**Hand-over note: visit to a machine rental firm**

The firm hires out small automation by the week and wants a table-top, six-axis collaborative robot arm with a two-finger gripper. Each unit will meet new operators, rough transport and a different job every time.

**Work**
- Carry 3 kg at the tool face, gripper included, with 500 mm reach from the base's axis, in eight-hour shifts.
- Tool speed of 1 m/s at that reach. Return to a taught point within 0.1 mm.
- Base and wrists turn 300° each way. The tool turns without end, for driving screws.
- Grip parts up to 75 mm wide with 200 N. Close from wide open in 0.8 s.

**People**
- No fence; contact limits of ISO/TS 15066.
- If power fails, the tool may sink 15 mm at most and the part must stay gripped. A trapped person must be able to push the arm away without power or tools.

**Place**
- At most 14 kg, complete. At the table, everything but the cables stays within a 200 mm circle.
- IP64, 0 to 50 °C.

**Must fit**
- Pedestals: four M6 on a 110 mm circle, with two 5 mm pins on the same circle, midway between screws.
- Benches: four M8 screws from below, on a 70 mm circle.
- Tools: ISO 9409-1-50-4-M6, and an eight-pin M8 socket with 24 V, 0.5 A.
- The firm's control cabinet: 48 V at 5 A, 24 V at 2 A, RS-485.

**Business**
- 2,000 a year, at a works cost of about 7,000 euros.
- The firm's fitters want to exchange covers and joints with hand tools.
- We are a machine-building shop. We don't wind motors or make precision reducers. Tool money covers three costly tools for the arm's bodies, beside simple ones, and the assembly hall has about six hours for each unit.

The designer's answer:

**What the stretched arm asks**

I give the upper arm 243.65 mm and the forearm 213.25 mm between axes. The wrist adds up to √(85.35² + 81.9²) = 118 mm, so the tool face can stand 575 mm from the shoulder's axis and the 500 mm reach is covered.

Level and stretched, the payload asks 3 × 9.81 × 0.575 = 17 N m of the shoulder. The links add about 18 N m by estimate, which makes 35. The elbow sees 3 × 9.81 × 0.331 = 9.7 N m from the payload and 15 to 18 N m in all. The first wrist sees 3.5 N m from the payload and about 5 in all.

**Three joint sizes, not one**

One size everywhere would need only one body tool. But a large joint weighs about 2.0 kg and a small one 0.8 kg. Large wrists would add 3 × 1.2 = 3.6 kg and push the arm past 14 kg. Six tailored sizes would break the tool budget. I take three: large for base and shoulder, medium for the elbow, small for the wrists.

| | Lasting / peak | Output speed |
|---|---|---|
| Large | 40 / 56 N m | 180°/s |
| Medium | 14 / 28 N m | 180°/s |
| Small | 8 / 12 N m | 360°/s |

The medium gear's 14 N m is its limit for the mean over a cycle. The elbow can hold and pass through the stretched pose, but cannot work there all shift with 3 kg. A large elbow would cure this. However, its output end is 57.85 mm long against 42, which would push the forearm 16 mm further sideways, and it adds nearly a kilogram. Full shifts need it all the same: the elbow must become a large joint, with the medium's brake spring, at about 13.3 kg for the arm and 35 + 9.81 × 0.244 = 37 N m at the shoulder. The medium size then falls away, and with it one costly tool.

**A gear without play**

A planetary gear with 3 arc minutes of play would let the tool wander 575 × 0.00087 = 0.5 mm. I buy cup-type strain wave gears, 100:1, with frameless motors. At 3,000 rpm the shoulder turns at 180°/s, which is 1.57 m/s at 500 mm. With about 30% lost in the gear, the large motor's lasting 0.6 N m gives 0.6 × 100 × 0.7 = 42 N m, so I rate the joint at 40.

An 800-line disc on the motor shaft gives 800 × 4 × 100 = 320,000 steps per output turn, or 0.011 mm at 575 mm. A magnet ring on the output tells which turn the motor is in.

One crossed roller bearing per joint carries thrust and tilting together. The circular spline sits on a turned gear case that shares the bearing's bore in the housing. The teeth are therefore engaged on the bench, in view, and the wave generator enters last.

**Stopping, and letting go of a person**

A rigid brake would hold a trapped person. Mine catches a star that slips between two friction washers on the motor shaft. In the large joint the spring presses with 156 N: 156 × 0.3 × 2 × 9.55 mm = 0.89 N m, or 89 N m at the output. That holds the 35 N m load, yet gives way to about 180 N at 500 mm. The medium and small brakes slip at 45 and 22 N m.

The star has five arms. Between arm and catch about 39° of motor turn is free, which is 0.39° at the output. Shoulder, elbow and first wrist together let the tool sink about 7 mm. If an arm covers the catch when power fails, the star must first turn clear. That makes a fifth of a turn, or 0.72° at the output, and 13 mm if it happens in all three joints. With four arms it would be a quarter turn and 16 mm, 1 mm too much even before the brakes slip.

Torque sensors in six joints would strain the cost aim. Contact force is estimated from motor current instead.

**Bodies and limbs**

Housings are die-cast in A380, at 4,000 large, 2,000 medium and 6,000 small a year. They use the three costly tools. Each is a tee of two nearly equal barrels, with draft, and 0.6 mm of stock at the bored seats. The stator is bonded into a cast sleeve, so that its heat reaches the outside. Caps are moulded in polypropylene.

The limbs are turned from 6061-T6 tube. The upper one is Ø66 with a 4 mm wall. Its section modulus is 11,400 mm³, so 35 N m causes 3 MPa; stiffness governs, not strength. The elbow bend is gravity die-cast round a sand core, because a curved core cannot be drawn. The foot is gravity die-cast and turned.

Links join by a spigot in a socket with eight or ten radial M3 screws. At 89 N m each of the large joint's ten screws bears 89 / 0.0395 / 10 = 225 N. A rubber ring covers them.

The foot bolts straight to the pedestals. For benches, a 10 mm plate has M8 threads below and the foot's M6 pattern above. The cable enters the foot from the side through a short gland, which ends 78 mm from the axis.

**A gripper that locks itself**

Fingers on slides would each need 37.5 mm of travel plus a carriage, and a wide rail across the tool. Linked fingers fold out of a Ø75 body and open to 85 mm. The hinge between knuckle and outer link gives way when a part touches low on the finger, so the finger wraps round it.

At 235 N a finger asks 235 × 0.0573 = 13.5 N m when nearly closed, or 27 N m for both. One worm drives two bronze sectors of 49-tooth wheels. A spur stage would run back when power fails; the worm's lead angle of 4.7° locks at a friction of 0.1. That costs efficiency: at 43% the motor must give 27 / (49 × 0.43) = 1.3 N m, and its peak is 2.1. The worm's thrust is 27 / 0.0245 = 1,100 N, on a ball thrust bearing good for 2.2 kN static.

**Power through turning joints**

Power and bus run through a tube in the middle of each joint, tied on the axis so that they only twist. Those of the base are tied above, and hang on down to the foot's floor. Slip rings everywhere would avoid the twist, but a capsule that fits the 6.5 mm bore carries 1 A, and the base needs 5 A. Only the endless last joint gets one, behind a 0.75 A fuse. It feeds a board that makes 24 V, 0.6 A for the tool socket.

The gripper's 45 W motor exceeds the 0.75 × 48 = 36 W available there. It has its own cable, strapped outside the arm, and this limits the joints while it is fitted.

**Bench-built joints, and service**

Each joint is built aside, then the arm grows outward from the foot; the three wrists and the tool flange join it as one unit. Wire sets are fed into the next joint as the two come together. Caps close the joints once their plugs are in, and the gripper follows. For service, a cap comes off with three screws, and a link parts after its plugs are pulled and its rubber ring and radial screws are removed. With the cap off, a finger can release the brake.

**Check against the brief**

The model that follows doesn't have three changes that are still to be worked out: the large elbow, the gripper's supply through the slip ring, and the gripper's seals. All of them hold up its release. So do three misses that wait for sums or tests: the sinking from rest with covered catches, the safe speed for lowering, and whether the gripper tells a hand from the part.

- 3 kg at 500 mm: shoulder met as drawn, 35 of 40 N m, but 37 with the large elbow, to be confirmed by weighing the links; first wrist met, 5 of 8. Elbow missed for cycles that stay stretched; these need a lighter load until it is a large joint, for which the bend, the wiring and the folding angle have to be worked out.
- Speed: met, 1.57 m/s, save for lowering, which the 15 mm limit on sinking slows.
- Return within 0.1 mm: to be tested.
- Turning 300° each way: met by the bare arm, 360°, with the tool endless. Missed with the gripper's cable fitted: in all, the base then has 210°, the first two wrists 320° and 240°, and the tool 330°. To shed it, the gripper must run through the slip ring, on the 36 − 14 = 22 W that the tool socket leaves; its force and speed then have to be worked out. Without that cable, the elbow folds 162° either way.
- Grip: opening met, 85 mm; force met by calculation, 235 N at its lowest, when nearly closed. Parts wider than about 35 mm must bear a little above the pads' middle, or the fingers begin to curl. Closing takes 46° / 75°/s = 0.61 s plus acceleration, to be tested.
- Contact limits: arm to be tested. Gripper missed: it can trap a hand with 235 N, where ISO/TS 15066 allows 140, even without power. The controller therefore closes it below 140 N, and lets it press harder only on what stops it at the part's taught width and doesn't yield; whether this tells a hand from the part is to be tested. A pressed pin between finger and outer link would keep the hand trapped, so each finger has a ball lock pin there, which comes out by hand and frees the finger. The pull that this takes under load is to be tested.
- Sinking from rest: met by calculation with the catches clear, where the brakes' slip stretches the 7 mm of free travel to at most 7 × 89 / (89 − 37) = 12 mm. Missed at full stretch if all three catches are covered: the free travel is 16 × 72 / 90 = 13 mm, and the shoulder's slip alone adds 7.2 × 37 / (89 − 37) = 5 mm, before gear friction. The drag of the shorted windings must cut this to 15 mm, and has to be worked out. Missed by a moving arm until a safe speed for lowering is found: at 1 m/s, the 3 kg alone hold 1.5 J, which the shoulder's brake takes up in 1.5 × 0.575 / (89 − 37) = 0.017 m, on top of the free travel. The drive boards therefore short the motors' windings until the arm stands, but no longer, as that would hinder pushing free, and the controller keeps lowering slow enough for the tool to stop within 15 mm. The speed that allows this, and the sinking from rest, are to be tested. Part stays gripped: by the worm, to be tested under vibration.
- Pushing free: about 180 N at 500 mm from the shoulder and more nearer to it, before load and gear friction; to be tested.
- Mass: met as drawn, 12.3 kg with a short end of the base cable; about 13.3 kg with the large elbow, to be weighed. Table circle: met, 156 mm over the gland.
- IP64: arm to be tested. Gripper missed; it is open between its covers and reaches IP40. Gaskets, and a shaft seal in the gear motor's nose, must close off its motor and board. Screws and the cable's clamp break into both faces of the coupling, so the gaskets' course there has to be worked out.
- 0 to 50 °C, and the life of the twisting wires: to be tested.
- Pedestal: met, four M6 and two 5 mm pins on 110 mm. Bench: met, four M8 on 70 mm. Tool face: met, four M6 on 50 mm round a 31.5 mm recess. Socket: met, eight pins and 0.6 A for the 0.5 A asked.
- Cabinet: voltages and RS-485 met. A steady lift at 1 m/s asks 37 / 0.575 / 0.7 = 92 W of the 240 W at the shoulder, before the motor's own losses; the currents when several joints start together, and of the gripper, have to be worked out.
- Hand-tool service: met for covers and link screws; a full joint exchange is to be tried.
- Three costly tools: met with the housings' dies; cap moulds and gravity dies count as simple ones. Six hours: to be timed.
- 7,000 euros: not costed; made and bought parts have to be priced before release. Shared joint sizes, current sensing and a single slip ring serve it.

design.py (build123d, millimetres) builds the pieces and their assembly, and ends with product, the parts list, where each made piece names the folder of its shop programs. Its other words: bodies: what moves as one, the first standing still; joins: how the copies of a body hold; joints: a tree, each at 0 in the pose drawn; stops: copies that meet at the end of a range; loops: pins that close a linkage; couples: gears, screws, belts and cables; followers: pushed along until they touch; springs: their two ends; cables: drawn only; order: each copy with the way it comes from, and how far; show: about six seconds of the product at work; stands: false if it is held, hung or bolted down; mounted: what a wall, door or bench holds; yearly: how many are made in a year; spec: the ratings, loads, sizes and flows of such a product; drives: what moves each axis; tools: tool points with their payload; harnesses: wires and cables with their ends, holds and runs, cut to length; tolerances: datums, sizes and fits that matter, by piece. Part 1 of 4:

FILE: design.py
"""Six-axis collaborative arm, 3 kg payload and 500 mm reach, with a two-finger adaptive gripper."""

from collections import defaultdict
from dataclasses import dataclass
from functools import cache
from math import acos, atan, atan2, cos, degrees, hypot, pi, radians, sin, sqrt, tan

from build123d import *


SHOULDER_HEIGHT, SHOULDER_OFFSET, UPPER_ARM, ELBOW_OFFSET, FOREARM = 151.9, 119.85, 243.65, 92.85, 213.25
WRIST_OFFSET, TOOL_OFFSET = 85.35, 81.9
POSE = {"base": 130, "shoulder": -44, "elbow": -106, "wrist 1": 11, "wrist 2": 154, "wrist 3": -64}
OPENING, STROKE = 29, 85

# ---- Fits and edges
LEAD_IN, SLIP, EASY, BOND, TIGHT = 0.4, 0.04, 0.1, 0.06, 0.02
PITCH = {2: 0.4, 2.5: 0.45, 3: 0.5, 4: 0.7, 5: 0.8, 6: 1, 8: 1.25, 12: 1.5}
CLEAR = {2.5: 2.9, 3: 3.4, 4: 4.5, 5: 5.5, 6: 6.6}

# ---- The coupling between links: a spigot in a socket, with radial screws under a rubber ring
GAP, SOCKET_WALL, SPIGOT_WALL, STEP = 1, 4, 4.5, 1
GROOVE, FLAT_RING, FLAT_RING_GRIP, FLAT_RING_OVER, SLIDE_RING = 1.1, 1.2, 0.25, 0.55, 0.7
SUNK_HEAD, SUNK_CONE, SINK = 5.5, 6.3, 0.15  # ISO 14581 M3, in the countersink of ISO 15065
COUNTERSINK = SUNK_CONE + 2 * SINK

# ---- What all joints share
RATIO = 100
SHELL, WEB, RIB, DRAFT, CAST_CORNER, STOCK = 2.5, 6, 6.4, 1.4, 1, 0.6
PORT_SET_BACK, WEB_STEP, WEB_HUB, SPLINE_ROOM, BEARING_SINK = 0.4, 1.5, 29, 0.8, 0.5
CASE_FLANGE, CASE_RIM, CASE_RELIEF, CASE_ROOM, CASE_DOWEL = 3, (1.2, 2), 0.5, 0.75, (3, 8)  # the rim's wall and height; across, long
SCREW_HOLD, TAP_DEPTH = {2.5: 5, 3: 5.5}, 6.5
SHAFT_SEAL, TUBE_SEAL = (15, 21, 3), (8, 12, 3)  # bore, outside, width
FRONT_BEARING, REAR_BEARING = (15, 24, 5), (12, 21, 5)  # 6802 and 6801
FRONT_SEAT, FRONT_START, HUB_TOP, STATOR_START = 3.2, 4.2, 8.5, 9  # from the circular spline's rear face
END_WINDING, STATOR_SHOULDER, BEARING_SPRING = 3, 0.5, (21, 23.6, 0.3)  # bore, outside, strip
SHAFT_BORE, CAM_SEAT, CAM_FLAT = 8.8, 14, 6.4
CUP_SCREWS, CUP_PILOT, CUP_ROOM, DIAPHRAGM, FLANGE_PILOT = 6, 0.6, 0.5, (1.1, 1.5), 4
WIRE_TUBE, WIRE_TUBE_WALL, TUBE_SEAT, TUBE_FLAT = 8, 0.75, 7.97, 3.7
PLATE_DEPTH, PLATE_FLANGE, PLATE_LIP, PLATE_EYE, PLATE_BOSS = 7, 3, 1, 19, (25, 8.5)
SNAP_RING, SNAP_GROOVE, SNAP_DEPTH = (1.75, 1), 1.1, 0.35  # wide and thick; its groove's width and depth
LEAD_SLOT, LEAD_SLOT_DEPTH = 7, 8.5
STAR_SEAT, STAR, STAR_TIP, STAR_ROOT, STAR_ARM, STAR_ARMS = 4.2, 1, 13.9, 11.5, 3, 5  # heights from the bearing plate
LINING, PRESSURE_WASHER, BRAKE_SPRING = 0.5, 0.6, (15.2, 22, 1.6)  # bore, outside, fitted height
HUB_D, HUB_FLAT, HUB_FLANGE, DISC_BORE, DISC_SEAT, DISC_TOP, DISC_D = 15, 7, 23, 14, 6.9, 7.5, 24
BRAKE_SPRING_SEAT = STAR_SEAT - LINING - PRESSURE_WASHER - BRAKE_SPRING[2]
HUB_GROOVE, HUB_SHOULDER = BRAKE_SPRING_SEAT - PRESSURE_WASHER - SNAP_RING[1], STAR_SEAT + STAR + LINING
CATCH_R, CATCH_ANGLE, CATCH_SEAT, CATCH_LIFT, CATCH_BOSS = 15.5, 135, 2.2, 1.7, (7, 2)
CATCH_SHANK, CATCH_HEAD, CATCH_STEM, CATCH_BORE = (4.5, 7.5), (6.5, 1.5), (2.5, 5.6), (3.3, 6)  # across, long
CATCH_HOLE, CATCH_SPRING_SEAT, CATCH_SPRING = 5.8, (3.2, 6.3), (3, 0.25)
SOLENOID, SOLENOID_POLE, SOLENOID_BACK, PLUNGER, PUSH_ROD = (12, 15), 4, 1, 5.5, 2
BOARD, BOARD_POST, GUARD_POST, POST_STUD, BOARD_EYE = 1.6, 10, 8, 5, 10
GUARD, GUARD_HUB, GUARD_EYE, GUARD_LINING = 1, 10, 6.5, 0.5
SLEEVE_NECK, SLEEVE_TOP, TIE = (2.2, 4), 7, 2.5  # bore, outside; from the guard plate's underside; a cable tie's width
GUIDE, GUIDE_SPIGOT, GUIDE_LIP, GUIDE_PRESS, GUIDE_DRAFT, SHUT_OFF = (7.6, 2), (4.8, 7), 1.2, 0.1, 0.6, 4  # across, the bell's radius; bore, length
GUIDE_LENGTHS, GUIDE_TONGUE = {"Long": 22.5, "Short": 15}, (1.3, 5.5)  # the tongue's face behind the axis, and its length
MAGNET_RING, MAGNET_RING_GAP, RING_SCREW_Z, RING_SCREW_ANGLE, TUBE_ABOVE_BOARD = (14, 5.5), 0.5, 3.8, 200, 6
CAP_WALL, CAP_PROUD, CAP_TAPER, BEAD, BEAD_HEIGHT, CAP_FLOOR, CAP_RECESS, CROWN_TILT = 1.8, 0.8, 2.5, 1.4, 3, 1.7, 6.8, 5
CAP_HOLE, CAP_SHOULDER, CAP_HEAD, CAP_THREAD, CAP_WASHER = 4.4, (4, 2.5), (6, 1.5), 4, 1
SCALLOP_FLARE = ((4.5, 0.9), (9, 3.2))  # above the seat, and wider on each side
GASKET, GASKET_WIDTH, GASKET_SQUEEZE, CAP_SEAM, CAP_LIP = 3, 3.1, 1, 0.8, 0.9


@dataclass(frozen=True)
class Size:
    """One size of joint. Its axis is z, with the cap above and the output below; the side port looks along +x."""

    name: str
    r: float  # barrel
    out: float  # from the port's axis to the output end
    port: float  # from the joint's axis to the port's mouth
    top: float  # crown of the cap
    rim: float  # the slanted rear end, on the axis
    slant: float
    blend: float
    crown_edge: float
    band: float  # width of the flat ring, and depth of the socket
    couplers: int
    post_r: float
    post_angle: float
    cap_post: int
    screw: float
    screws: int  # in the output bearing's outer ring
    gear_screws: int  # in the circular spline, as its maker drills it, and in the output flange
    bearing_screw: int
    long_screw: int
    short_screw: int
    cross_d: float  # crossed roller bearing
    cross_w: float
    race_d: float
    pilot_d: float
    outer_circle: float
    flange_circle: float
    gear: int  # strain wave gear
    spline_d: float
    spline_w: float
    spline_circle: float
    cup_d: float
    cup_l: float
    cup_sink: float  # its boss lies this deep in the bearing's inner ring
    cup_boss: tuple  # across, thick, bore
    cup_screw: tuple  # thread, length, circle
    cup_dowel: tuple  # across, long, circle
    stator_d: float  # frameless motor
    stator_l: float
    stator_bore: float
    rotor_bore: float
    brake_spring: tuple  # strip, nested turns, free height, newtons as fitted

    socket_r = property(lambda j: j.r - SOCKET_WALL)
    sleeve_r = property(lambda j: j.stator_d / 2 + SHELL)
    flange_floor = property(lambda j: j.band / 2 - BEARING_SINK)
    z_flange = property(lambda j: BEARING_SINK - j.out)
    z_cup = property(lambda j: j.z_flange + j.cross_w)
    z_case = property(lambda j: j.z_cup + CASE_FLANGE)
    z_boss = property(lambda j: j.z_cup - j.cup_sink)
    z_gear = property(lambda j: j.z_boss + j.cup_l)
    z_plate = property(lambda j: j.z_gear + STATOR_START + j.stator_l + 0.5 + PLATE_DEPTH)
    z_sleeve = property(lambda j: j.z_plate - PLATE_FLANGE)
    z_board = property(lambda j: j.z_plate + BOARD_POST)
    z_guard = property(lambda j: j.z_board + BOARD + GUARD_POST)
    z_cap_seat = property(lambda j: j.z_guard + GUARD + j.cap_post + CAP_FLOOR)
    case_length = property(lambda j: j.z_gear - j.spline_w - j.z_cup)
    ring_grip = property(lambda j: j.bearing_screw - SCREW_HOLD[j.screw] - CASE_FLANGE)
    rim_rise = property(lambda j: j.r * tan(radians(j.slant)))
    rim_plane = property(lambda j: Plane(Pos(0, 0, j.rim) * Rot(0, -j.slant, 0)))
    mouth = property(lambda j: Pos(j.port, 0, 0) * Rot(0, 90, 0))
    post_angles = property(lambda j: (j.post_angle, 180, -j.post_angle))
    posts = property(lambda j: [polar(j.post_r, a) for a in j.post_angles])
    ring_screws = property(lambda j: circle_of(j.outer_circle, j.screws, 180 / j.screws))
    spline_screws = property(lambda j: circle_of(j.spline_circle, j.gear_screws))
    flange_screws = property(lambda j: circle_of(j.flange_circle, j.gear_screws))
    case_dowel = property(lambda j: (j.outer_circle / 2, 0))
    cup_screws = property(lambda j: circle_of(j.cup_screw[2], CUP_SCREWS))
    cup_dowels = property(lambda j: circle_of(j.cup_dowel[2], 2, 90))
    lead_way = property(lambda j: (j.stator_d / 2 + 1.5, 0))
    board_r = property(lambda j: j.r - 3.7)
    plug_y = property(lambda j: j.board_r - (9.5 if j is LARGE else 7))
    board_flat = property(lambda j: j.r - 9.5)
    tube_length = property(lambda j: j.z_board + BOARD + TUBE_ABOVE_BOARD - j.z_flange + j.flange_floor)
    guide = property(lambda j: "Long" if j is LARGE else "Short")
    z_neck = property(lambda j: j.z_guard + SLEEVE_TOP - TIE / 2)
    z_guide_tie = property(lambda j: j.z_flange - j.flange_floor - GUIDE_LENGTHS[j.guide] + GUIDE_LIP + TIE / 2)
    tube_shoulder = property(lambda j: j.tube_length - TUBE_ABOVE_BOARD + MAGNET_RING_GAP)


LARGE = Size("Large", r=43.5, out=SHOULDER_OFFSET - 61 - GAP, port=61, top=58, rim=35, slant=21, blend=8, crown_edge=8,
             band=8, couplers=10, post_r=35, post_angle=52, cap_post=12, screw=3, screws=8, gear_screws=16, bearing_screw=16, long_screw=12, short_screw=8,
             cross_d=80, cross_w=13, race_d=63, pilot_d=12, outer_circle=72, flange_circle=52,
             gear=17, spline_d=60, spline_w=6.5, spline_circle=54, cup_d=44, cup_l=26.5, cup_sink=4.5,
             cup_boss=(27.2, 3, 10), cup_screw=(5, 10, 19), cup_dowel=(3, 8, 21.5),
             stator_d=60, stator_l=24, stator_bore=38, rotor_bore=28, brake_spring=(0.3, 2, 2.5, 156))
MEDIUM = Size("Medium", r=37.5, out=42, port=51, top=53, rim=26.5, slant=24, blend=6, crown_edge=10,
              band=7, couplers=8, post_r=29.5, post_angle=55, cap_post=6, screw=3, screws=8, gear_screws=8, bearing_screw=16, long_screw=12, short_screw=8,
              cross_d=68, cross_w=11, race_d=51, pilot_d=11, outer_circle=60, flange_circle=42,
              gear=14, spline_d=50, spline_w=6.5, spline_circle=44, cup_d=36, cup_l=23.5, cup_sink=5.5,
              cup_boss=(23, 3, 11), cup_screw=(4, 8, 17), cup_dowel=(3, 8, 18.5),
              stator_d=50, stator_l=16, stator_bore=31, rotor_bore=22, brake_spring=(0.3, 1, 2.5, 78))
SMALL = Size("Small", r=32, out=WRIST_OFFSET - 42 - GAP, port=42, top=46.5, rim=29.5, slant=16, blend=7, crown_edge=6,
             band=7, couplers=8, post_r=24.5, post_angle=46, cap_post=6, screw=2.5, screws=6, gear_screws=6, bearing_screw=12, long_screw=10, short_screw=6,
             cross_d=56, cross_w=9, race_d=41, pilot_d=10, outer_circle=49, flange_circle=32,
             gear=11, spline_d=40, spline_w=5, spline_circle=35, cup_d=28.5, cup_l=19.5, cup_sink=4.5,
             cup_boss=(18.5, 2, 9), cup_screw=(2.5, 6, 14), cup_dowel=(2, 6, 14.6),
             stator_d=38, stator_l=15, stator_bore=24.4, rotor_bore=18, brake_spring=(0.25, 1, 2.35, 38))
SIZES = (LARGE, MEDIUM, SMALL)
ELBOW_PANELS, ELBOW_PANEL_TURN = ((37, 0.4, 40), (19, 0.9, 32)), -29  # wide, proud, height of the upper edge; they lie beside the rear screw

# ---- Plate, foot, tubes and bend
MOUNT_D, MOUNT, TABLE_CIRCLE = 144, 10, 70
FOOT_D, FOOT_SKIRT, FOOT_CONE, FOOT_ROOM = 128, 20, 83, 41
FOOT_HEIGHT = SHOULDER_HEIGHT - LARGE.out - GAP
FOOT_CIRCLE, FOOT_BOLT_SEAT, FOOT_COUNTERBORE, FOOT_DOWEL = 110, 12, 11, 5
LIP_NOTCH = (8, 28.5)  # width and height; takes the feather edge off the counterbores
LID_D, LID, LID_RECESS, LID_CIRCLE, EARTH_AT = 102, 2.5, 2.7, 95, (0, 25)
LID_SEAL, LID_SEAL_CORD, LID_GROOVE = 86.5, 1.5, (2.1, 1.15)
GLAND_ANGLE, GLAND_HEIGHT, GLAND_FACE, GLAND_SPOT, BASE_CABLE = 22, 11, 62, 18, 7
UPPER_TUBE_D, FOREARM_TUBE_D, TUBE_LIP, FLARE_ANGLE, FLARE_ROUND = 66, 54, 2.5, 42, 8
BEND_RUN, BEND_RISE = 45, ELBOW_OFFSET - MEDIUM.out - GAP
UPPER_TUBE, FOREARM_TUBE = UPPER_ARM - LARGE.port - MEDIUM.port, FOREARM - BEND_RUN - SMALL.port
STRAP_WIDTH, STRAP, STRAP_LAP, GRIPPER_CABLE = 19, 2.8, (1.4, 100), 4.5  # the lapped end: thick, degrees
CABLE_PLUG, PLUG_NUT, PLUG_BOOT, PLUG_FLUTES = (14.5, 72), 10, (9, 14), 12  # across, long

# ---- Tool flange, ISO 9409-1-50-4-M6
TOOL_LENGTH = TOOL_OFFSET - SMALL.out - GAP
TOOL_RIM, TOOL_CIRCLE, TOOL_RECESS, TOOL_DOWEL, TOOL_THREAD = (63, 6), 50, (31.5, 6), 6, 8
TOOL_ROOM, TOOL_FLOOR, TOOL_POST, TOOL_POST_R, TOOL_BOARD_R, TOOL_BOARD_FLAT = 50, 13, 6, 19.5, 23.8, 16
TOOL_SOCKET_Z, TOOL_SOCKET_FLAT, TOOL_SOCKET_SPOT = -19, 29, 15

# ---- Gripper: x is the way it opens, z its axis from the tool flange
GRIPPER_D, COUPLING, COUPLING_SKIRT, COUPLING_EYE, COUPLING_SEAT, FLANGE_COUNTERBORE, CABLE_Z = 75, 10, 3, 36, 5, 10.5, 4.5
RELIEF, RELIEF_SUNK, RELIEF_SQUEEZE, WIRE_WAY, WIRE_WAY_AT = (7, 20), 14, 0.2, 10, (18.5, 0)
CLAMP, CLAMP_X, CLAMP_PITCH, CLAMP_BITE, CLAMP_POCKET = (8, 22, 2), 27, 13, 0.7, (9, 23, 2.6)  # wide, long, thick; wide, long, corner
CLAMP_SEAT = CABLE_Z + RELIEF[0] / 2 - CLAMP_BITE
CLAMP_SCREWS = [(CLAMP_X, side * CLAMP_PITCH / 2) for side in (-1, 1)]
BODY_TOP, BODY_ROOM, BODY_ROOF, BODY_PILOT, LUG_TOP, LUG_R = 40, 56, 5, 1.5, 56, 27
BODY_SCREWS, BODY_SCREW_SEAT, LED_Z = [(x, y) for x in (-19, 19) for y in (-26, 26)], 34, 15
LED_D, LED_LENGTH = 3, 10
PALM, COVER, FIELD, SIDE_PLAY = 15, 6, 6, 0.2
FIELD_BLEND, PALM_PAD = (3, 2.5, 0.5), (22, 2)  # radius, height, land; long, thick
PALM_PAD_SCREWS = [(-6.5, 0), (6.5, 0)]
COVER_SCREWS = [(side * x, z) for side in (-1, 1) for x, z in ((31.5, 47), (26, 80))]
KNUCKLE_PIVOT, LINK_PIVOT = (30.6, 65.7), (12.7, 72.2)
KNUCKLE, OUTER_LINK, EYE_R, TIP_EYE_R, PIN, BUSH = 32, 47.5, 5.5, 5, 5, 7
INNER_LINK = hypot(KNUCKLE, OUTER_LINK)
KNUCKLE_WIDTH, FINGER_WIDTH, LINK_WIDTH, YOKE_WIDTH, FORK_CORNER, SHOULDER_CORNER = 14, 18, 27, 39, 2.6, 3
YOKE_DEPTH, YOKE_LENGTH, KNUCKLE_FORK, FINGER_FORK, YOKE_HOLES = 24.5, 32, 12, 10, (17, 27)
YOKE_EYE, LINK_HOLE_AT, BLIND_HOLE, LOCK_HOLE_AT = (36, 11), 48, (2.5, 3), (9, 0)  # width, and end of the step
STOP_PIN, STOP_AT, DRIVE_PIN_AT, CURL = 3, (7, 9), 8.5, 40
SECTOR_TAIL, SECTOR_FORK, SECTOR_CROWN, SECTOR_PLAY = 3.5, 15, 0.8, 0.06
KNUCKLE_WASHER, KNUCKLE_END_PLAY, WASHER_RECESS = (5.1, 10, 1), 0.1, 10.2  # bore, outside, thick; they keep each sector on the worm's centre plane
WASHER_SINK = (KNUCKLE_WIDTH + KNUCKLE_END_PLAY - PALM) / 2 + KNUCKLE_WASHER[2]
SPRING_WIRE, SPRING_R, SPRING_PITCH, SPRING_TURNS, SPRING_LEGS = 1, 3.25, 1.05, 4.5, (16, 5)
SPRING_POCKET, SPRING_POCKET_FLOOR, SPRING_POCKET_CORNER, SPRING_HOLE = (8.6, 6), 3.9, 1.55, (1.2, 5)
SPRING_WIDTH, HEEL_BUSH = SPRING_PITCH * SPRING_TURNS, (KNUCKLE_WIDTH - SPRING_POCKET[1]) // 2
PAD_FACE, PAD, TIP, TONGUE = 7.8, 1, 5.5, 5
TIP_MIDDLE, TIP_LENGTH, TIP_WIDTH, TIP_PITCH, TIP_DOWEL = 25, 37.5, 22, 16, 2  # alike both ways round
TIP_START, TIP_SCREWS = TIP_MIDDLE - TIP_LENGTH / 2, (TIP_MIDDLE - TIP_PITCH / 2, TIP_MIDDLE + TIP_PITCH / 2)
MODULE, WHEEL_TEETH, SECTOR_GAPS, SECTOR_WIDTH, SECTOR_RIM, BACKLASH, PRESSURE_ANGLE = 1, 49, 9, 7.5, 19, 0.15, 20
WHEEL_R = MODULE * WHEEL_TEETH / 2
WORM_R, WORM_LEAD = KNUCKLE_PIVOT[0] - WHEEL_R, pi * MODULE
WORM_THREAD, WORM_SHANK, WORM_JOURNAL, WORM_HUB, WORM_SOCKET, SET_SCREW_Z = 16, 9.4, 10.5, (14, 9.5), 9, 4.5
THRUST_BEARING, THRUST_RACE, THRUST_SINK, WORM_FLOAT, WORM_BUSH = (6, 12, 4.5), 1.4, 1.2, 0.12, (6, 8, 6)  # F6-12M
WORM_START = BODY_TOP - THRUST_SINK + THRUST_BEARING[2]
BRIDGE_SEAT, BRIDGE_TOP = 81, 93
GEAR_MOTOR, MOTOR_SHAFT, MOTOR_FLAT, MOTOR_BOSS, MOTOR_PILOT, MOTOR_EYE, MOTOR_CIRCLE = (32, 34), 6, 2, 14, 2, 6.5, 26
MOTOR_FLOAT = 0.3
GRIPPER_BOARD, GRIPPER_POSTS = (55, 33), (30, 150, 270)
GRIPPER_POST_R = 22


# ---- Small helpers
def polar(r, angle):
    return r * cos(radians(angle)), r * sin(radians(angle))


def circle_of(d, count, start=0):
    return [polar(d / 2, start + 360 * k / count) for k in range(count)]


def lean(length, angle=DRAFT):
    return length * tan(radians(angle))


def outline(corners, plane=Plane.XY):
    """A sketch through corners (x, y). A third number rounds that corner, or chamfers it if it is negative."""
    with BuildSketch(plane) as sketch:
        with BuildLine():
            Polyline([c[:2] for c in corners], close=True)
        make_face()
        for x, y, size in (c for c in corners if len(c) == 3):
            corner = sketch.vertices().sort_by_distance((x, y, 0))[0]
            fillet(corner, size) if size > 0 else chamfer(corner, -size)
    return sketch.sketch


def half_section(corners):
    """The half section (r, z) of a round piece."""
    return outline(corners, Plane.XZ)


def ring_section(bore, outside, z0, z1):
    return half_section([(bore / 2, z0), (outside / 2, z0), (outside / 2, z1), (bore / 2, z1)])


def tapered(large, small, length):
    """A sketch of two circles, on the origin and along x, and the tangents between them."""
    c, s = polar(1, degrees(acos((large - small) / length)))
    with BuildSketch() as sketch:
        with BuildLine():
            upper = Line((large * c, large * s), (length + small * c, small * s))
            lower = Line((large * c, -large * s), (length + small * c, -small * s))
            ThreePointArc(upper @ 0, (-large, 0), lower @ 0)
            ThreePointArc(upper @ 1, (length + small, 0), lower @ 1)
        make_face()
    return sketch.sketch


def both_sides(half):
    return half + [(-c[0], *c[1:]) for c in reversed(half)]


def holes(spots, d, z0, z1):
    """Cuts holes along z into the piece that is being built."""
    with Locations([(x, y, (z0 + z1) / 2) for x, y in spots]):
        Cylinder(d / 2, abs(z1 - z0), mode=Mode.SUBTRACT)


def bores(seats, d, depth, countersink=0):
    """Cuts holes down the z axis of each seat."""
    mouth = [(d / 2, (d - countersink) / 2), (countersink / 2 + 0.1, 0.1)] if countersink else [(d / 2, 0.1)]
    cutter = revolve(half_section([(0, 0.1), (0, -depth), (d / 2, -depth), *mouth]), mode=Mode.PRIVATE)
    with Locations(seats):
        add(cutter, mode=Mode.SUBTRACT)


def radial(r, angle, z):
    """A seat on a cylinder, looking outward."""
    return Rot(0, 0, angle) * Pos(r, 0, z) * Rot(0, 90, 0)


def coupling_seats(j, mouth, r):
    return [mouth * radial(r, (k + 0.5) * 360 / j.couplers, -j.band / 2) for k in range(j.couplers)]


def cut_socket(j, mouth):
    """Bore, groove for the flat ring and countersunk holes of a socket."""
    plane = Plane(mouth * Location(Plane.XZ))
    axis = Axis(mouth)
    revolve(outline([(0, -j.band), (j.socket_r, -j.band), (j.socket_r, -LEAD_IN), (j.socket_r + LEAD_IN, 0), (j.r - GROOVE, 0),
                     (j.r - GROOVE, -j.band), (j.r + 3, -j.band), (j.r + 3, 3), (0, 3)], plane), axis, mode=Mode.SUBTRACT)
    bores(coupling_seats(j, mouth, j.r - GROOVE), CLEAR[3], SOCKET_WALL, SUNK_CONE)


def tap_spigot(j, mouth):
    bores(coupling_seats(j, mouth, j.socket_r), 3, SPIGOT_WALL + 0.5)


def ring(bore, outside, height):
    with BuildPart() as piece:
        revolve(ring_section(bore, outside, 0, height))
    return piece.part


HANGING, STANDING = (Align.CENTER, Align.CENTER, Align.MAX), (Align.CENTER, Align.CENTER, Align.MIN)
FLIP = Rot(180, 0, 0)
CATCH_AT, REAR_START = polar(CATCH_R, CATCH_ANGLE), -PLATE_LIP - REAR_BEARING[2]
FOOT_BOLTS, FOOT_DOWELS, LID_SCREWS = circle_of(FOOT_CIRCLE, 4, 45), circle_of(FOOT_CIRCLE, 2, 90), circle_of(LID_CIRCLE, 4, 70)
FOOT_MOUTH, GLAND_SEAT = Pos(0, 0, FOOT_HEIGHT), radial(GLAND_FACE, GLAND_ANGLE, GLAND_HEIGHT)
BEND_MOUTHS = {MEDIUM: Pos(0, 0, BEND_RISE), SMALL: Pos(BEND_RUN, 0, 0) * Rot(0, 90, 0)}
TOOL_MOUTH, TOOL_SOCKET_SEAT = Pos(0, 0, -TOOL_LENGTH) * FLIP, radial(TOOL_SOCKET_FLAT, 180, TOOL_SOCKET_Z)
TOOL_BOLTS, TOOL_PIN, TOOL_POSTS = circle_of(TOOL_CIRCLE, 4, 45), [polar(TOOL_CIRCLE / 2, 90)], circle_of(2 * TOOL_POST_R, 3)
GRIPPER_POST_SPOTS, MOTOR_SCREWS = [polar(GRIPPER_POST_R, a) for a in GRIPPER_POSTS], circle_of(MOTOR_CIRCLE, 3, 90)
CABLE_SEAT, LED_SEAT = radial(GRIPPER_D / 2, 0, CABLE_Z), radial(GRIPPER_D / 2, 90, LED_Z)


# ---- Joint housing: a die casting with three cores
@cache
def housing_skin(j):
    """Two barrels and their blend, longer than the housing."""
    with BuildPart() as skin:
        Cylinder(j.r, 4 * j.r, rotation=(0, 0, 180))
        with BuildSketch(Plane.YZ.rotated((90, 0, 0))):
            Circle(j.r - PORT_SET_BACK)
        extrude(amount=2 * j.r)
        fillet(skin.edges().filter_by(GeomType.BSPLINE), j.blend)
    return skin.part


def rib(r, angle, z, width, height):
    """A drafted rib with a round nose at r, which runs out into the wall."""
    with BuildPart() as piece:
        for level, wide in ((z, width), (z + height, width + 2 * lean(abs(height)))):
            with BuildSketch(Plane(Rot(0, 0, angle) * Pos(r + 6, 0, level))):
                SlotCenterToCenter(12, wide)
        loft(ruled=True)
    return piece.part


@cache
def gear_core(j):
    """The room for the output bearing and the gear, as cast. The web is dished over the circular spline's screws."""
    end, shoulder, floor = -j.out - STOCK, j.z_case - STOCK, j.z_gear - WEB_STEP
    dish, dish_r = j.z_gear + j.screw + CASE_RELIEF, j.spline_d / 2 + SPLINE_ROOM
    hub_r = min(WEB_HUB / 2, j.cup_d / 2 - SPLINE_ROOM)  # the hub stays clear of the circular spline
    seat_r, wall_r, seal_r = j.cross_d / 2 - STOCK, j.cross_d / 2 - STEP - 0.2, SHAFT_SEAL[1] / 2 - STOCK
    with BuildPart() as core:
        revolve(half_section([(0, -2 * j.r), (j.r + 3, -2 * j.r), (j.r + 3, end), (seat_r, end), (seat_r - lean(shoulder - end), shoulder),
                              (wall_r, shoulder), (wall_r - lean(floor - shoulder), floor, CAST_CORNER),
                              (dish_r + 0.4, floor, 0.6), (dish_r, dish, CAST_CORNER), (hub_r + 0.4, dish, 0.6), (hub_r, j.z_gear - STOCK),
                              (seal_r, j.z_gear - STOCK), (seal_r - 0.3, j.z_gear + FRONT_SEAT - STOCK), (0, j.z_gear + FRONT_SEAT - STOCK)]))
        for k in range(j.screws):
            add(rib(j.outer_circle / 2, (k + 0.5) * 360 / j.screws, shoulder, j.screw + 2.6, j.z_gear - j.z_case), mode=Mode.SUBTRACT)
    return core.part


@cache
def motor_core(j):
    """The room round and in the stator's sleeve, and all above the slanted rim, as cast."""
    floor, sleeve_top, hub_top, high = j.z_gear + WEB, j.z_sleeve + STOCK, j.z_gear + HUB_TOP, j.rim + j.rim_rise + 1
    wall_r, bore_r, seal_r = j.r - SHELL, j.stator_d / 2 - STOCK, SHAFT_SEAL[1] / 2 - STOCK
    outer_floor, hub_r = floor - WEB_STEP, WEB_HUB / 2
    with BuildPart() as core:
        revolve(half_section([(0, high), (wall_r, high), (wall_r - lean(high - outer_floor), outer_floor, CAST_CORNER),
                              (j.sleeve_r + lean(sleeve_top - outer_floor), outer_floor, CAST_CORNER), (j.sleeve_r, sleeve_top),
                              (bore_r, sleeve_top), (bore_r - lean(sleeve_top - floor, 2), floor, CAST_CORNER), (hub_r + 0.3, floor, CAST_CORNER), (hub_r, hub_top),
                              (seal_r + 0.1, hub_top), (seal_r - 0.3, j.z_gear + FRONT_SEAT - STOCK), (0, j.z_gear + FRONT_SEAT - STOCK)]))
        for angle in j.post_angles:
            add(rib(j.sleeve_r + 1.5, angle, sleeve_top, RIB - 1, j.z_gear - sleeve_top), mode=Mode.SUBTRACT)
        for angle in (-115, 115):
            add(rib(j.sleeve_r, angle, j.z_sleeve - 3, 2, j.z_gear + 3 - j.z_sleeve), mode=Mode.SUBTRACT)
        collar = half_section([(j.board_r, floor), (j.r + 3, floor), (j.r + 3, 2 * j.r), (0, 2 * j.r), (0, high - 1), (j.board_r - lean(high - floor), high - 1)])
        add(revolve(collar, mode=Mode.PRIVATE).split(j.rim_plane))
    return core.part


@cache
def port_core(j):
    """The side port as cast: it ends on the gear's chamber, and opens into the room round the sleeve."""
    end, r, sill = j.port + STOCK, j.socket_r - STEP, j.z_gear + WEB - WEB_STEP + CAST_CORNER + 0.2
    with BuildPart() as core:
        revolve(outline([(0, 0), (0, r - lean(end)), (end, r), (end, j.r + 3), (2 * j.r, j.r + 3), (2 * j.r, 0)]), Axis.X)
        revolve(outline([(0, -j.r - 9), (-j.r + 1, -j.r - 9), (-j.r + 1, sill), (-j.r + SHELL + 2, sill), (-j.r + SHELL + 2, j.r + 9), (0, j.r + 9)], Plane.XZ),
                mode=Mode.SUBTRACT)
    return core.part


@cache
def housing_casting(j):
    with BuildPart() as casting:
        add(housing_skin(j))
        for core in (gear_core, motor_core, port_core):
            add(core(j), mode=Mode.SUBTRACT)
    return casting.part


def housing_taps(j):
    """Spots, thread, face and end of each ring of tapped holes."""
    return [(j.ring_screws, j.screw, j.z_case, j.z_case + TAP_DEPTH), (j.posts, 3, j.z_sleeve, j.z_sleeve - 6)]


def housing(j):
    stator_seat, bearing_seat, hub_top = j.z_gear + STATOR_START + END_WINDING, j.z_gear + FRONT_SEAT, j.z_gear + HUB_TOP
    cross_r, seal_r, bearing_r, stator_r = j.cross_d / 2, SHAFT_SEAL[1] / 2, FRONT_BEARING[1] / 2, j.stator_d / 2
    with BuildPart() as piece:
        add(housing_casting(j))
        # output end: one bore for the gear case and the crossed roller bearing, and the seat of the shaft seal
        revolve(half_section([(0, -j.out - 2), (j.r + 1, -j.out - 2), (j.r + 1, -j.out), (cross_r, -j.out, -LEAD_IN), (cross_r, j.z_case),
                              (WEB_HUB / 2 + 1, j.z_case), (WEB_HUB / 2 + 1, j.z_gear), (seal_r, j.z_gear, -LEAD_IN), (seal_r, hub_top), (0, hub_top)]),
                mode=Mode.SUBTRACT)
        # rear end: seat of the front bearing, room for the end windings, and seat of the stator and the bearing plate
        revolve(half_section([(0, bearing_seat), (bearing_r, bearing_seat), (bearing_r, hub_top - LEAD_IN), (bearing_r + LEAD_IN, hub_top),
                              (stator_r - STATOR_SHOULDER, hub_top), (stator_r - STATOR_SHOULDER, stator_seat), (stator_r, stator_seat), (stator_r, j.z_sleeve, -LEAD_IN),
                              (j.board_r, j.z_sleeve), (j.board_r, j.z_sleeve + 2), (0, j.z_sleeve + 2)]), mode=Mode.SUBTRACT)
        holes([j.lead_way], LEAD_SLOT, j.z_sleeve, j.z_sleeve - LEAD_SLOT_DEPTH)  # way out for the motor's leads
        for tapped in housing_taps(j):
            holes(*tapped)
        cut_socket(j, j.mouth)
    return piece.part


# ---- Cap and its gasket
def cap_plane(j):
    return j.rim_plane.offset(CAP_SEAM)


def cap_dome(j, inset):
    """The cap's outside, or with an inset its inside, running on below the rim."""
    low = j.rim - j.rim_rise
    r = j.r + CAP_PROUD - inset
    with BuildPart() as dome:
        revolve(half_section([(0, low - 3), (r + lean(3, CAP_TAPER), low - 3), (r - lean(2 * j.r, CAP_TAPER), low + 2 * j.r), (0, low + 2 * j.r)]))
        split(bisect_by=Plane(Pos(0, 0, j.top - inset) * Rot(0, -CROWN_TILT, 0)), keep=Keep.BOTTOM)
        fillet(dome.faces().sort_by(Axis.Z)[-1].edges(), j.crown_edge - inset)
    return dome.part


def scallop(j, angle, wall):
    """The recess for a cap screw, or with a wall the boss round it. It widens upward, and blends into the crown."""
    with BuildPart() as piece:
        for rise, flare in ((-wall, 0), *SCALLOP_FLARE):
            with BuildSketch(Plane(Rot(0, 0, angle) * Pos(j.post_r + 6, 0, j.z_cap_seat + rise))):
                SlotCenterToCenter(12, CAP_RECESS + 2 * (wall + flare))
        loft()
    return piece.part


@cache
def cap_outside(j):
    seat, low = cap_plane(j), j.rim - j.rim_rise
    with BuildPart() as cap:
        for rise, proud in ((0, BEAD), (BEAD_HEIGHT - 1, BEAD - 0.1), (BEAD_HEIGHT - 0.3, BEAD - 0.25), (BEAD_HEIGHT, BEAD - 0.55)):
            with BuildSketch(Plane(Pos(0, 0, rise) * seat.location)):
                Ellipse((j.r + proud) / cos(radians(j.slant)), j.r + proud)
        loft(ruled=True)
        add(cap_dome(j, 0).split(seat))
        for wide, proud, high in ELBOW_PANELS if j is MEDIUM else ():
            window = outline([(-wide / 2, low), (wide / 2, low), (wide / 2 - 1, high), (1 - wide / 2, high)], Plane.YZ)
            add((cap_dome(j, -proud) & Rot(0, 0, ELBOW_PANEL_TURN) * extrude(window, j.r + 5, (-1, 0, 0), mode=Mode.PRIVATE)).split(seat))
        for angle in j.post_angles:  # the screws lie in scallops, which drain outward
            add(scallop(j, angle, 0), mode=Mode.SUBTRACT)
        with Locations([(x, y, j.z_cap_seat) for x, y in j.posts]):
            Cone(CAP_HOLE / 2, CAP_HOLE / 2 + 0.05, CAP_FLOOR, align=HANGING, mode=Mode.SUBTRACT)
    return cap.part


@cache
def cap_inside(j):
    lying, rebate = cos(radians(j.slant)), GASKET - GASKET_SQUEEZE - CAP_SEAM
    with BuildPart() as room:
        for rise in (-1, rebate / lying):  # the gasket lies in a rebate behind a lip
            r = j.r + BEAD - CAP_LIP - lean(rise, CAP_TAPER)
            with BuildSketch(Plane(Pos(0, 0, rise) * cap_plane(j).location)):
                Ellipse(r / lying, r)
        loft(ruled=True)
        add(cap_dome(j, CAP_WALL))
        for angle in j.post_angles:
            add(scallop(j, angle, CAP_FLOOR), mode=Mode.SUBTRACT)
    return room.part


def cap(j):
    with BuildPart() as piece:
        add(cap_outside(j))
        add(cap_inside(j), mode=Mode.SUBTRACT)
    return piece.part


def gasket(j):
    with BuildPart() as piece:
        with BuildSketch():
            for r, mode in ((j.r + 0.2, Mode.ADD), (j.r + 0.2 - GASKET_WIDTH, Mode.SUBTRACT)):
                Ellipse(r / cos(radians(j.slant)), r, mode=mode)
        extrude(amount=GASKET)
    return piece.part


def flat_ring(j):
    """Smaller and wider than its groove: it grips the floor, and presses on a tube's shoulder or pushes the slide ring against the joint."""
    bore_r, r, width = j.r - GROOVE - FLAT_RING_GRIP, j.r - GROOVE + FLAT_RING, j.band + FLAT_RING_OVER
    with BuildPart() as piece:
        revolve(half_section([(bore_r, 0), (r, 0), (r, width, 0.4), (bore_r, width)]))
    return piece.part


def slide_ring(j):
    return ring(2 * j.socket_r + 0.4, 2 * j.r - 0.6, SLIDE_RING)


# ---- Made pieces inside a joint
def output_flange(j):
    """z = 0 is the face that lies on the bearing's inner ring."""
    r, pad_r, pilot_r, mouth = j.socket_r - SLIP / 2, j.race_d / 2 - 1, (j.pilot_d - SLIP) / 2, -BEARING_SINK - GAP
    end, bore_r = mouth - j.band, TUBE_SEAT / 2
    with BuildPart() as piece:
        revolve(half_section([(bore_r, FLANGE_PILOT, -LEAD_IN), (pilot_r, FLANGE_PILOT, -LEAD_IN), (pilot_r, 0), (pad_r, 0), (pad_r, -0.8), (r, -0.8, -LEAD_IN), (r, end, -LEAD_IN),
                              (j.socket_r - SPIGOT_WALL, end), (j.socket_r - SPIGOT_WALL, -j.flange_floor, 0.5), (bore_r, -j.flange_floor)]))
        holes(j.flange_screws, CLEAR[j.screw], 0, -j.flange_floor)
        tap_spigot(j, Pos(0, 0, mouth))
    return piece.part


def case_taps(j):
    return j.spline_screws, j.screw, j.case_length, j.case_length - TAP_DEPTH


def gear_case(j):
    """Stands on the output bearing's outer ring and carries the circular spline, so that the teeth are engaged before the wave generator enters."""
    (wall, rim), r, seat_r = CASE_RIM, (j.cross_d - TIGHT) / 2, j.spline_d / 2
    bore_r, relief_r, top = j.cup_d / 2 + CASE_ROOM, j.race_d / 2 + CASE_RELIEF, j.case_length + rim
    with BuildPart() as piece:
        revolve(half_section([(bore_r, CASE_RELIEF, -LEAD_IN), (relief_r, CASE_RELIEF), (relief_r + CASE_RELIEF, 0), (r, 0), (r, CASE_FLANGE, -LEAD_IN),
                              (seat_r + wall, CASE_FLANGE, 0.4), (seat_r + wall, top, -0.3), (seat_r, top, -0.3), (seat_r, j.case_length), (bore_r, j.case_length)]))
        holes(*case_taps(j))
        holes(j.ring_screws, CLEAR[j.screw], 0, CASE_FLANGE)
        holes([j.case_dowel], CASE_DOWEL[0] - TIGHT, 0, CASE_FLANGE)
    return piece.part


def guide_outside(length):
    """It leans more along the tongue, where the mould's halves shut on each other."""
    (bore, spigot), (d, bell), tongue = GUIDE_SPIGOT, GUIDE, GUIDE_TONGUE[1]
    spigot_r, r, lip_r = (WIRE_TUBE + GUIDE_PRESS) / 2 - WIRE_TUBE_WALL, d / 2 + lean(length - tongue, GUIDE_DRAFT), bore / 2 + bell + 0.6
    with BuildPart() as piece:
        revolve(half_section([(0, spigot), (spigot_r, spigot, -0.3), (spigot_r, 0), (d / 2, 0), (r, tongue - length),
                              (r + lean(tongue - GUIDE_LIP, SHUT_OFF), GUIDE_LIP - length, 0.4), (lip_r - lean(GUIDE_LIP, SHUT_OFF), GUIDE_LIP - length), (lip_r, -length), (0, -length)]))
    return piece.part


def guide_inside(length):
    """The bore with its bell mouth, and the side that is left open for the tie."""
    (bore, spigot), (d, bell), (back, tongue) = GUIDE_SPIGOT, GUIDE, GUIDE_TONGUE
    throat_r = bore / 2 + lean(spigot + length, GUIDE_DRAFT)
    with BuildPart() as room:
        revolve(half_section([(0, spigot), (bore / 2, spigot), (throat_r, -length, bell), (d, -length), (d, -length - 1), (0, -length - 1)]))
        extrude(outline([(-back, -length), (lean(tongue) - back, tongue - length, 1), (d, tongue - length), (d, -length)], Plane.XZ), d, both=True)
        add(guide_outside(length), mode=Mode.INTERSECT)
    return room.part


def wire_guide(length):
    """Pressed into the wire tube's end, at z = 0. The wires are tied on its tongue, and leave over the tongue's rounded lip."""
    with BuildPart() as piece:
        add(guide_outside(length))
        add(guide_inside(length), mode=Mode.SUBTRACT)
    return piece.part


def wire_tube(j, stock=0):
    r, bore_r, nose = WIRE_TUBE / 2 + stock, WIRE_TUBE / 2 - WIRE_TUBE_WALL, -0.3 - stock
    with BuildPart() as piece:
        revolve(half_section([(bore_r, 0, -0.2), (r, 0, nose), (r, j.tube_length, nose), (bore_r, j.tube_length, -0.2)]))
        with Locations((-TUBE_FLAT - 1, 0, j.tube_shoulder)):  # the flat clocks the encoder's ring, and its end sets the ring's height
            Box(2, WIRE_TUBE, TUBE_ABOVE_BOARD, align=STANDING, mode=Mode.SUBTRACT)
    return piece.part


def shaft_seats(j):
    """Diameters for the wave generator, the front bearing, the magnets and the rear bearing."""
    return CAM_SEAT - TIGHT, FRONT_BEARING[0] + 0.01, j.rotor_bore - BOND, REAR_BEARING[0] + 0.01


def motor_shaft(j, stock=0):
    """z = 0 is level with the circular spline's rear face."""
    front, iron, plate = FRONT_START + FRONT_BEARING[2], STATOR_START + END_WINDING, j.z_plate - j.z_gear
    iron_end, rear, end = STATOR_START + j.stator_l - END_WINDING, plate + REAR_START, plate + DISC_TOP
    cam_r, front_r, rotor_r, rear_r = (d / 2 + stock for d in shaft_seats(j))
    front_shoulder, rear_shoulder = (bore / 2 + 1.2 for bore, *_ in (FRONT_BEARING, REAR_BEARING))
    with BuildPart() as piece:
        revolve(half_section([(SHAFT_BORE / 2, -j.spline_w), (cam_r, -j.spline_w, -0.3), (cam_r, -0.5), (front_r, -0.5, -0.3), (front_r, front),
                              (front_shoulder, front), (front_shoulder, iron - 1.5, 0.5), (j.rotor_bore / 2 + 0.8, iron - 1.5), (j.rotor_bore / 2 + 0.8, iron), (rotor_r, iron),
                              (rotor_r, iron_end, -LEAD_IN), (rear_shoulder, iron_end, 0.5), (rear_shoulder, rear), (rear_r, rear), (rear_r, end, -LEAD_IN), (SHAFT_BORE / 2, end)]))
        with Locations((CAM_FLAT + 2, 0, -0.5)):
            Box(4, CAM_SEAT, j.spline_w, align=HANGING, mode=Mode.SUBTRACT)
    return piece.part


def bearing_plate_blank(j):
    """As turned; z = 0 is the plate's rear face. The rear bearing lies between a lip and a snap ring, and locates the motor shaft both ways."""
    spigot_r, seat_r, rim_r, (boss, end) = (j.stator_d - TIGHT) / 2, REAR_BEARING[1] / 2, j.post_r + RIB / 2 + 0.5, PLATE_BOSS
    with BuildPart() as piece:
        revolve(half_section([(PLATE_EYE / 2, CATCH_BOSS[1]), (rim_r, CATCH_BOSS[1]), (rim_r, -PLATE_FLANGE), (spigot_r, -PLATE_FLANGE), (spigot_r, -PLATE_DEPTH, -LEAD_IN),
                              (boss / 2, -PLATE_DEPTH), (boss / 2, -end), (seat_r, -end, -LEAD_IN), (seat_r, -PLATE_LIP), (PLATE_EYE / 2, -PLATE_LIP)]))
    return piece.part


def bearing_plate(j):
    (boss, height), (spring_seat, depth) = CATCH_BOSS, CATCH_SPRING_SEAT
    with BuildPart() as piece:
        with BuildSketch():
            for angle in j.post_angles:
                add(tapered(j.sleeve_r, RIB / 2, j.post_r), rotation=angle)
        extrude(amount=-PLATE_BOSS[1])
        add(bearing_plate_blank(j), mode=Mode.INTERSECT)
        holes([(0, 0)], REAR_BEARING[1] + 2 * SNAP_DEPTH, REAR_START, REAR_START - SNAP_GROOVE)
        holes(j.posts, CLEAR[3], 0, -PLATE_FLANGE)
        with Locations(CATCH_AT):
            Cylinder(boss / 2, height, align=STANDING)
        bores([Pos(*CATCH_AT, height)], CATCH_SHANK[0], height + CATCH_HOLE, CATCH_SHANK[0] + 0.6)
        holes([CATCH_AT], spring_seat, 0, -depth)
    return piece.part


def guard_plate(j):
    with BuildPart() as piece:
        with BuildSketch() as spider:
            Circle(GUARD_HUB)
            for x, y in j.posts:
                SlotCenterPoint((x / 2, y / 2), (x, y), RIB)
            fillet(spider.vertices().filter_by(lambda v: abs(hypot(v.X, v.Y) - GUARD_HUB) < 0.01 and abs(v.Y) > 1), 2)
        extrude(amount=GUARD)
        holes([CATCH_AT], SOLENOID[0] + 1.2, 0, GUARD)  # clears the solenoid
        holes(j.posts, CLEAR[3], 0, GUARD)
        holes([(0, 0)], GUARD_EYE, 0, GUARD)
        holes([(0, GUARD_EYE), *([(0, -GUARD_EYE)] if j is SMALL else [])], 3, 0, GUARD)  # for cable ties
    return piece.part


def drive_board(j):
    with BuildPart() as piece:
        Cylinder(j.board_r, BOARD, align=STANDING)
        split(bisect_by=Plane.YZ.offset(j.board_flat), keep=Keep.BOTTOM)  # the wires come up past this edge
        holes(j.posts, 3.2, 0, BOARD)
        holes([(0, 0)], BOARD_EYE, 0, BOARD)
        holes([CATCH_AT], 3.2, 0, BOARD)
    return piece.part


def brake_hub_blank():
    """z = 0 is the bearing plate's rear face; the hub stands on the rear bearing's inner ring."""
    bore_r, disc_r = (REAR_BEARING[0] - TIGHT) / 2, (DISC_BORE - BOND) / 2
    with BuildPart() as piece:
        revolve(half_section([(bore_r, -PLATE_LIP, -0.3), (HUB_D / 2, -PLATE_LIP, -0.3), (HUB_D / 2, HUB_SHOULDER), (HUB_FLANGE / 2, HUB_SHOULDER),
                              (HUB_FLANGE / 2, DISC_SEAT), (disc_r, DISC_SEAT), (disc_r, DISC_TOP, -0.2), (bore_r, DISC_TOP)]))
    return piece.part


def make_brake_hub():
    """The clutch is clamped between its flange and a snap ring; the flat drives the pressure washers."""
    with BuildPart() as piece:
        add(brake_hub_blank())
        revolve(ring_section(HUB_D - 2 * SNAP_DEPTH, HUB_FLANGE, HUB_GROOVE, HUB_GROOVE + SNAP_GROOVE), mode=Mode.SUBTRACT)
        with Locations((HUB_FLAT + 1, 0, STAR_SEAT)):
            Box(2, HUB_D, STAR_SEAT + PLATE_LIP, align=HANGING, mode=Mode.SUBTRACT)
    return piece.part


def make_brake_pressure_washer():
    with BuildPart() as piece:
        Cylinder(HUB_FLANGE / 2, PRESSURE_WASHER, align=STANDING)
        with BuildSketch():
            Circle((HUB_D + EASY) / 2)
            split(bisect_by=Plane.YZ.offset(HUB_FLAT + EASY / 2), keep=Keep.BOTTOM)
        extrude(amount=PRESSURE_WASHER, mode=Mode.SUBTRACT)
    return piece.part


def make_brake_star():
    with BuildPart() as piece:
        with BuildSketch() as star:
            Circle(STAR_ROOT)
            with PolarLocations(STAR_TIP / 2, STAR_ARMS):
                RectangleRounded(STAR_TIP, STAR_ARM, 0.6)
            fillet(star.vertices().filter_by(lambda v: abs(hypot(v.X, v.Y) - STAR_ROOT) < 0.01), 1)
            Circle(HUB_D / 2 + 0.1, mode=Mode.SUBTRACT)
        extrude(amount=STAR)
    return piece.part


def make_brake_catch_pin(stock=0):
    """z = 0 is the underside of its head, which the spring lifts between the star's arms."""
    (shank, length), (head, height), (stem, top), (bore, depth) = CATCH_SHANK, CATCH_HEAD, CATCH_STEM, CATCH_BORE
    r = (shank - BOND) / 2 + stock
    with BuildPart() as piece:
        revolve(half_section([(0, depth - length), (bore / 2, depth - length), (bore / 2, -length, -0.25), (r, -length, -0.2 - stock), (r, 0), (head / 2, 0),
                              (head / 2, height, -0.2), (stem / 2, height), (stem / 2, top, -0.2), (0, top)]))
    return piece.part


CATCH_SPRING_LENGTH = CATCH_SPRING_SEAT[1] + CATCH_SEAT - CATCH_SHANK[1] + CATCH_BORE[1]

def make_catch_spring():
    outer, wire = CATCH_SPRING
    return ring(outer - 2 * wire, outer, CATCH_SPRING_LENGTH)


# ---- Bought pieces inside a joint
def stator(j):
    coil_r, coil_l = (j.stator_d + j.stator_bore) / 4 - 0.4, (j.stator_d - j.stator_bore) / 2 - 2.6
    with BuildPart() as piece:
        revolve(ring_section(j.stator_bore, j.stator_d - BOND, END_WINDING, j.stator_l - END_WINDING))
        with BuildSketch():
            with PolarLocations(coil_r, 12):
                RectangleRounded(coil_l, j.stator_bore * pi / 13, 1.5)
        extrude(amount=j.stator_l)
    return piece.part


def rotor(j):
    return ring(j.rotor_bore, j.stator_bore - 0.8, j.stator_l - 2 * END_WINDING)


def circular_spline(j):
    with BuildPart() as piece:
        revolve(ring_section(j.cup_d + 0.2, j.spline_d - TIGHT, -j.spline_w, 0))
        holes(j.spline_screws, CLEAR[j.screw], 0, -j.spline_w)
    return piece.part


def flexspline(j):
    """Drawn round and without teeth, like the rest of its gear set"""
    r, (boss, thick, bore), (under, over) = j.cup_d / 2, j.cup_boss, DIAPHRAGM
    with BuildPart() as piece:
        revolve(half_section([(bore / 2, 0), (boss / 2, 0, -0.2), (boss / 2, under), (r - 0.2, under), (r - 0.2, j.cup_l - j.spline_w), (r, j.cup_l - j.spline_w),
                              (r, j.cup_l - 0.5), (r - 0.6, j.cup_l - 0.5), (r - 0.6, over), (boss / 2, over), (boss / 2, thick), (bore / 2, thick)]))
        holes(j.cup_screws, CLEAR[j.cup_screw[0]], 0, thick)
        holes(j.cup_dowels, j.cup_dowel[0] + TIGHT, 0, thick)
    return piece.part


def wave_generator(j):
    """The cam with its thin ball bearing; its nose takes the seal that runs on the wire tube."""
    r, nose = j.cup_d / 2 - 0.7, -j.spline_w - TUBE_SEAL[2]
    with BuildPart() as piece:
        revolve(half_section([(TUBE_SEAL[1] / 2, nose), (7, nose), (7.5, -j.spline_w - 0.5), (r - 4, -j.spline_w - 0.5), (r - 4, -j.spline_w), (r, -j.spline_w, -0.3),
                              (r, -0.5, -0.3), (TUBE_SEAL[1] / 2, -0.5)]))
        with BuildSketch(Plane.XY.offset(-j.spline_w)):
            Circle(CAM_SEAT / 2)
            split(bisect_by=Plane.YZ.offset(CAM_FLAT + 0.02), keep=Keep.BOTTOM)
        extrude(amount=j.spline_w, mode=Mode.SUBTRACT)
    return piece.part


def raceway(j, play):
    r, middle = j.race_d / 2 + play, j.cross_w / 2
    return [(r, 0), (r, middle - 2), (r - 2, middle), (r, middle + 2), (r, j.cross_w)]


def output_bearing_outer(j):
    with BuildPart() as piece:
        revolve(half_section([(j.cross_d / 2 - 0.01, 0), (j.cross_d / 2 - 0.01, j.cross_w, -0.5), *raceway(j, 0.05)[::-1]]))
        holes(j.ring_screws, CLEAR[j.screw], 0, j.cross_w)
        holes(j.ring_screws, 2 * j.screw, 0, j.cross_w - j.ring_grip)
        holes([j.case_dowel], CASE_DOWEL[0] + 2 * EASY, 0, j.cross_w)
    return piece.part


def inner_ring_taps(j):
    return [(j.flange_screws, j.screw, 0, j.short_screw - j.flange_floor + 1), (j.cup_screws, j.cup_screw[0], j.cross_w - j.cup_sink, 0)]


def output_bearing_inner(j):
    """Its recess centres the flexspline's boss, which has the bolt and dowel pattern of the gear maker's cup sets."""
    floor, room_r, boss_r = j.cross_w - j.cup_sink, j.cup_d / 2 + CUP_ROOM, (j.cup_boss[0] + TIGHT) / 2
    with BuildPart() as piece:
        revolve(half_section([(j.pilot_d / 2, 0, -0.3), *raceway(j, 0), (room_r, j.cross_w), (room_r, floor + CUP_PILOT),
                              (boss_r, floor + CUP_PILOT), (boss_r, floor), (j.pilot_d / 2, floor)]))
        for taps in inner_ring_taps(j):
            holes(*taps)
        holes(j.cup_dowels, j.cup_dowel[0] - TIGHT, 0, floor)
    return piece.part


def ball_track(bore, outside, width, play):
    with BuildSketch(Plane.XZ) as track:
        with Locations(((3 * bore + outside) / 8 + 0.9, width / 2)):
            Circle(1.2 + play)
    return track.sketch


def ball_bearing_inner(bore, outside, width):
    with BuildPart() as piece:
        revolve(ring_section(bore, bore + 2.9, 0, width))
        revolve(ball_track(bore, outside, width, 0.02), mode=Mode.SUBTRACT)
    return piece.part


def ball_bearing_outer(bore, outside, width):
    with BuildPart() as piece:
        revolve(ring_section(bore + 3, outside, 0, width))
        revolve(ball_track(bore, outside, width, 0))
    return piece.part


def wave_spring(bore, outside, room, strip):
    """Three waves as fitted, drawn 0.1 into the faces that they press on."""
    steps = 18
    with BuildPart() as piece:
        for k in range(steps):
            ends = []
            for angle in (k * 360 / steps, (k + 1) * 360 / steps):
                z = -0.1 + (room + 0.2 - strip) * (1 + cos(radians(3 * angle))) / 2
                ends.append(Rot(0, 0, angle) * ring_section(bore, outside, z, z + strip))
            loft(ends, ruled=True)
    return piece.part


def brake_wave_spring(j):
    """Its nested turns are drawn as one"""
    strip, turns, *_ = j.brake_spring
    return wave_spring(*BRAKE_SPRING, strip * turns)


def make_bearing_wave_spring():
    bore, outside, strip = BEARING_SPRING
    return wave_spring(bore, outside, FRONT_START - FRONT_SEAT, strip)


def snap_ring(bore):
    """A plain ring without lugs, as it lies in its groove."""
    width, thick = SNAP_RING
    with BuildPart() as piece:
        revolve(Rot(0, 0, 190) * ring_section(bore, bore + 2 * width, 0, thick), revolution_arc=340)
    return piece.part


def lip_seal(bore, outside, width):
    r, big = bore / 2, outside / 2
    with BuildPart() as piece:
        revolve(half_section([(r, 0), (r + 0.6, 0), (r + 0.9, width - 0.8), (big - 0.7, width - 0.8), (big - 0.7, 0), (big, 0), (big, width), (r + 0.3, width), (r, 0.8)]))
    return piece.part


def make_guard_grommet():
    r, lip = GUARD_EYE / 2, GUARD_LINING
    with BuildPart() as piece:
        revolve(half_section([(r - lip, -lip, 0.4), (r + lip / 2, -lip), (r + lip / 2, 0), (r, 0), (r, GUARD), (r + lip, GUARD), (r + lip, GUARD + lip), (r - lip, GUARD + lip, 0.4)]))
    return piece.part


def make_sleeve_grommet():
    """Its neck, with a tie round it, grips the wires on the joint's axis."""
    r, lip, (bore, neck) = GUARD_EYE / 2, GUARD_LINING, SLEEVE_NECK
    with BuildPart() as piece:
        revolve(half_section([(r - lip, -lip, 0.4), (r + lip / 2, -lip), (r + lip / 2, 0), (r, 0), (r, GUARD), (r + lip, GUARD), (r + lip, GUARD + lip), (neck / 2, SLEEVE_TOP - TIE),
                              (neck / 2, SLEEVE_TOP), (bore / 2, SLEEVE_TOP, 0.4), (bore / 2, SLEEVE_TOP - TIE), (r - lip, GUARD)]))
    return piece.part


RING_SCREW_SEAT = radial(MAGNET_RING[0] / 2, 0, RING_SCREW_Z)


def make_magnet_ring():
    """The magnet is its lower half. The set screw draws the flat of its bore against the wire tube's."""
    d, height = MAGNET_RING
    with BuildPart() as piece:
        Cylinder(d / 2, height, align=STANDING)
        with BuildSketch():
            Circle((WIRE_TUBE + SLIP) / 2)
            split(bisect_by=Plane.YZ.offset(-TUBE_FLAT))
        extrude(amount=height, mode=Mode.SUBTRACT)
        bores([RING_SCREW_SEAT], 2, d / 2)
    return piece.part


DISC_READER, DISC_READER_AT, RING_READER, RING_READER_AT = (4, 4, 1.05), (0, 10), (3, 3, 0.9), (0, -9.2)


def reader(size):
    with BuildPart() as piece:
        Box(*size, align=STANDING)
    return piece.part


def make_solenoid():
    """Its pole is the end that stands on the board."""
    d, length = SOLENOID
    with BuildPart() as piece:
        Cylinder(d / 2, length, align=STANDING)
        holes([(0, 0)], PLUNGER + EASY, SOLENOID_POLE, length - SOLENOID_BACK)
        holes([(0, 0)], PUSH_ROD + EASY, 0, length)
    return piece.part


def make_plunger():
    """Drawn pulled in. Its rod only rests on the catch pin; its tail stands out of the solenoid, to free the brake by hand."""
    r, rod_r, tip = PLUNGER / 2, PUSH_ROD / 2, CATCH_SEAT + CATCH_STEM[1] - BOARD_POST - BOARD
    back, tail = SOLENOID[1] - SOLENOID_BACK - CATCH_LIFT, SOLENOID[1] + 0.2
    with BuildPart() as piece:
        revolve(half_section([(0, tip), (rod_r, tip), (rod_r, SOLENOID_POLE), (r, SOLENOID_POLE), (r, back), (rod_r, back), (rod_r, tail), (0, tail)]))
    return piece.part


SLIP_RING, SLIP_RING_STUB = (6.44, 12), (5.7, 3.6)  # across, long


def make_slip_ring_capsule():
    with BuildPart() as piece:
        Cylinder(SLIP_RING[0] / 2, SLIP_RING[1], align=HANGING)
        holes([(0, 0)], 3.1, 0, -4)
    return piece.part
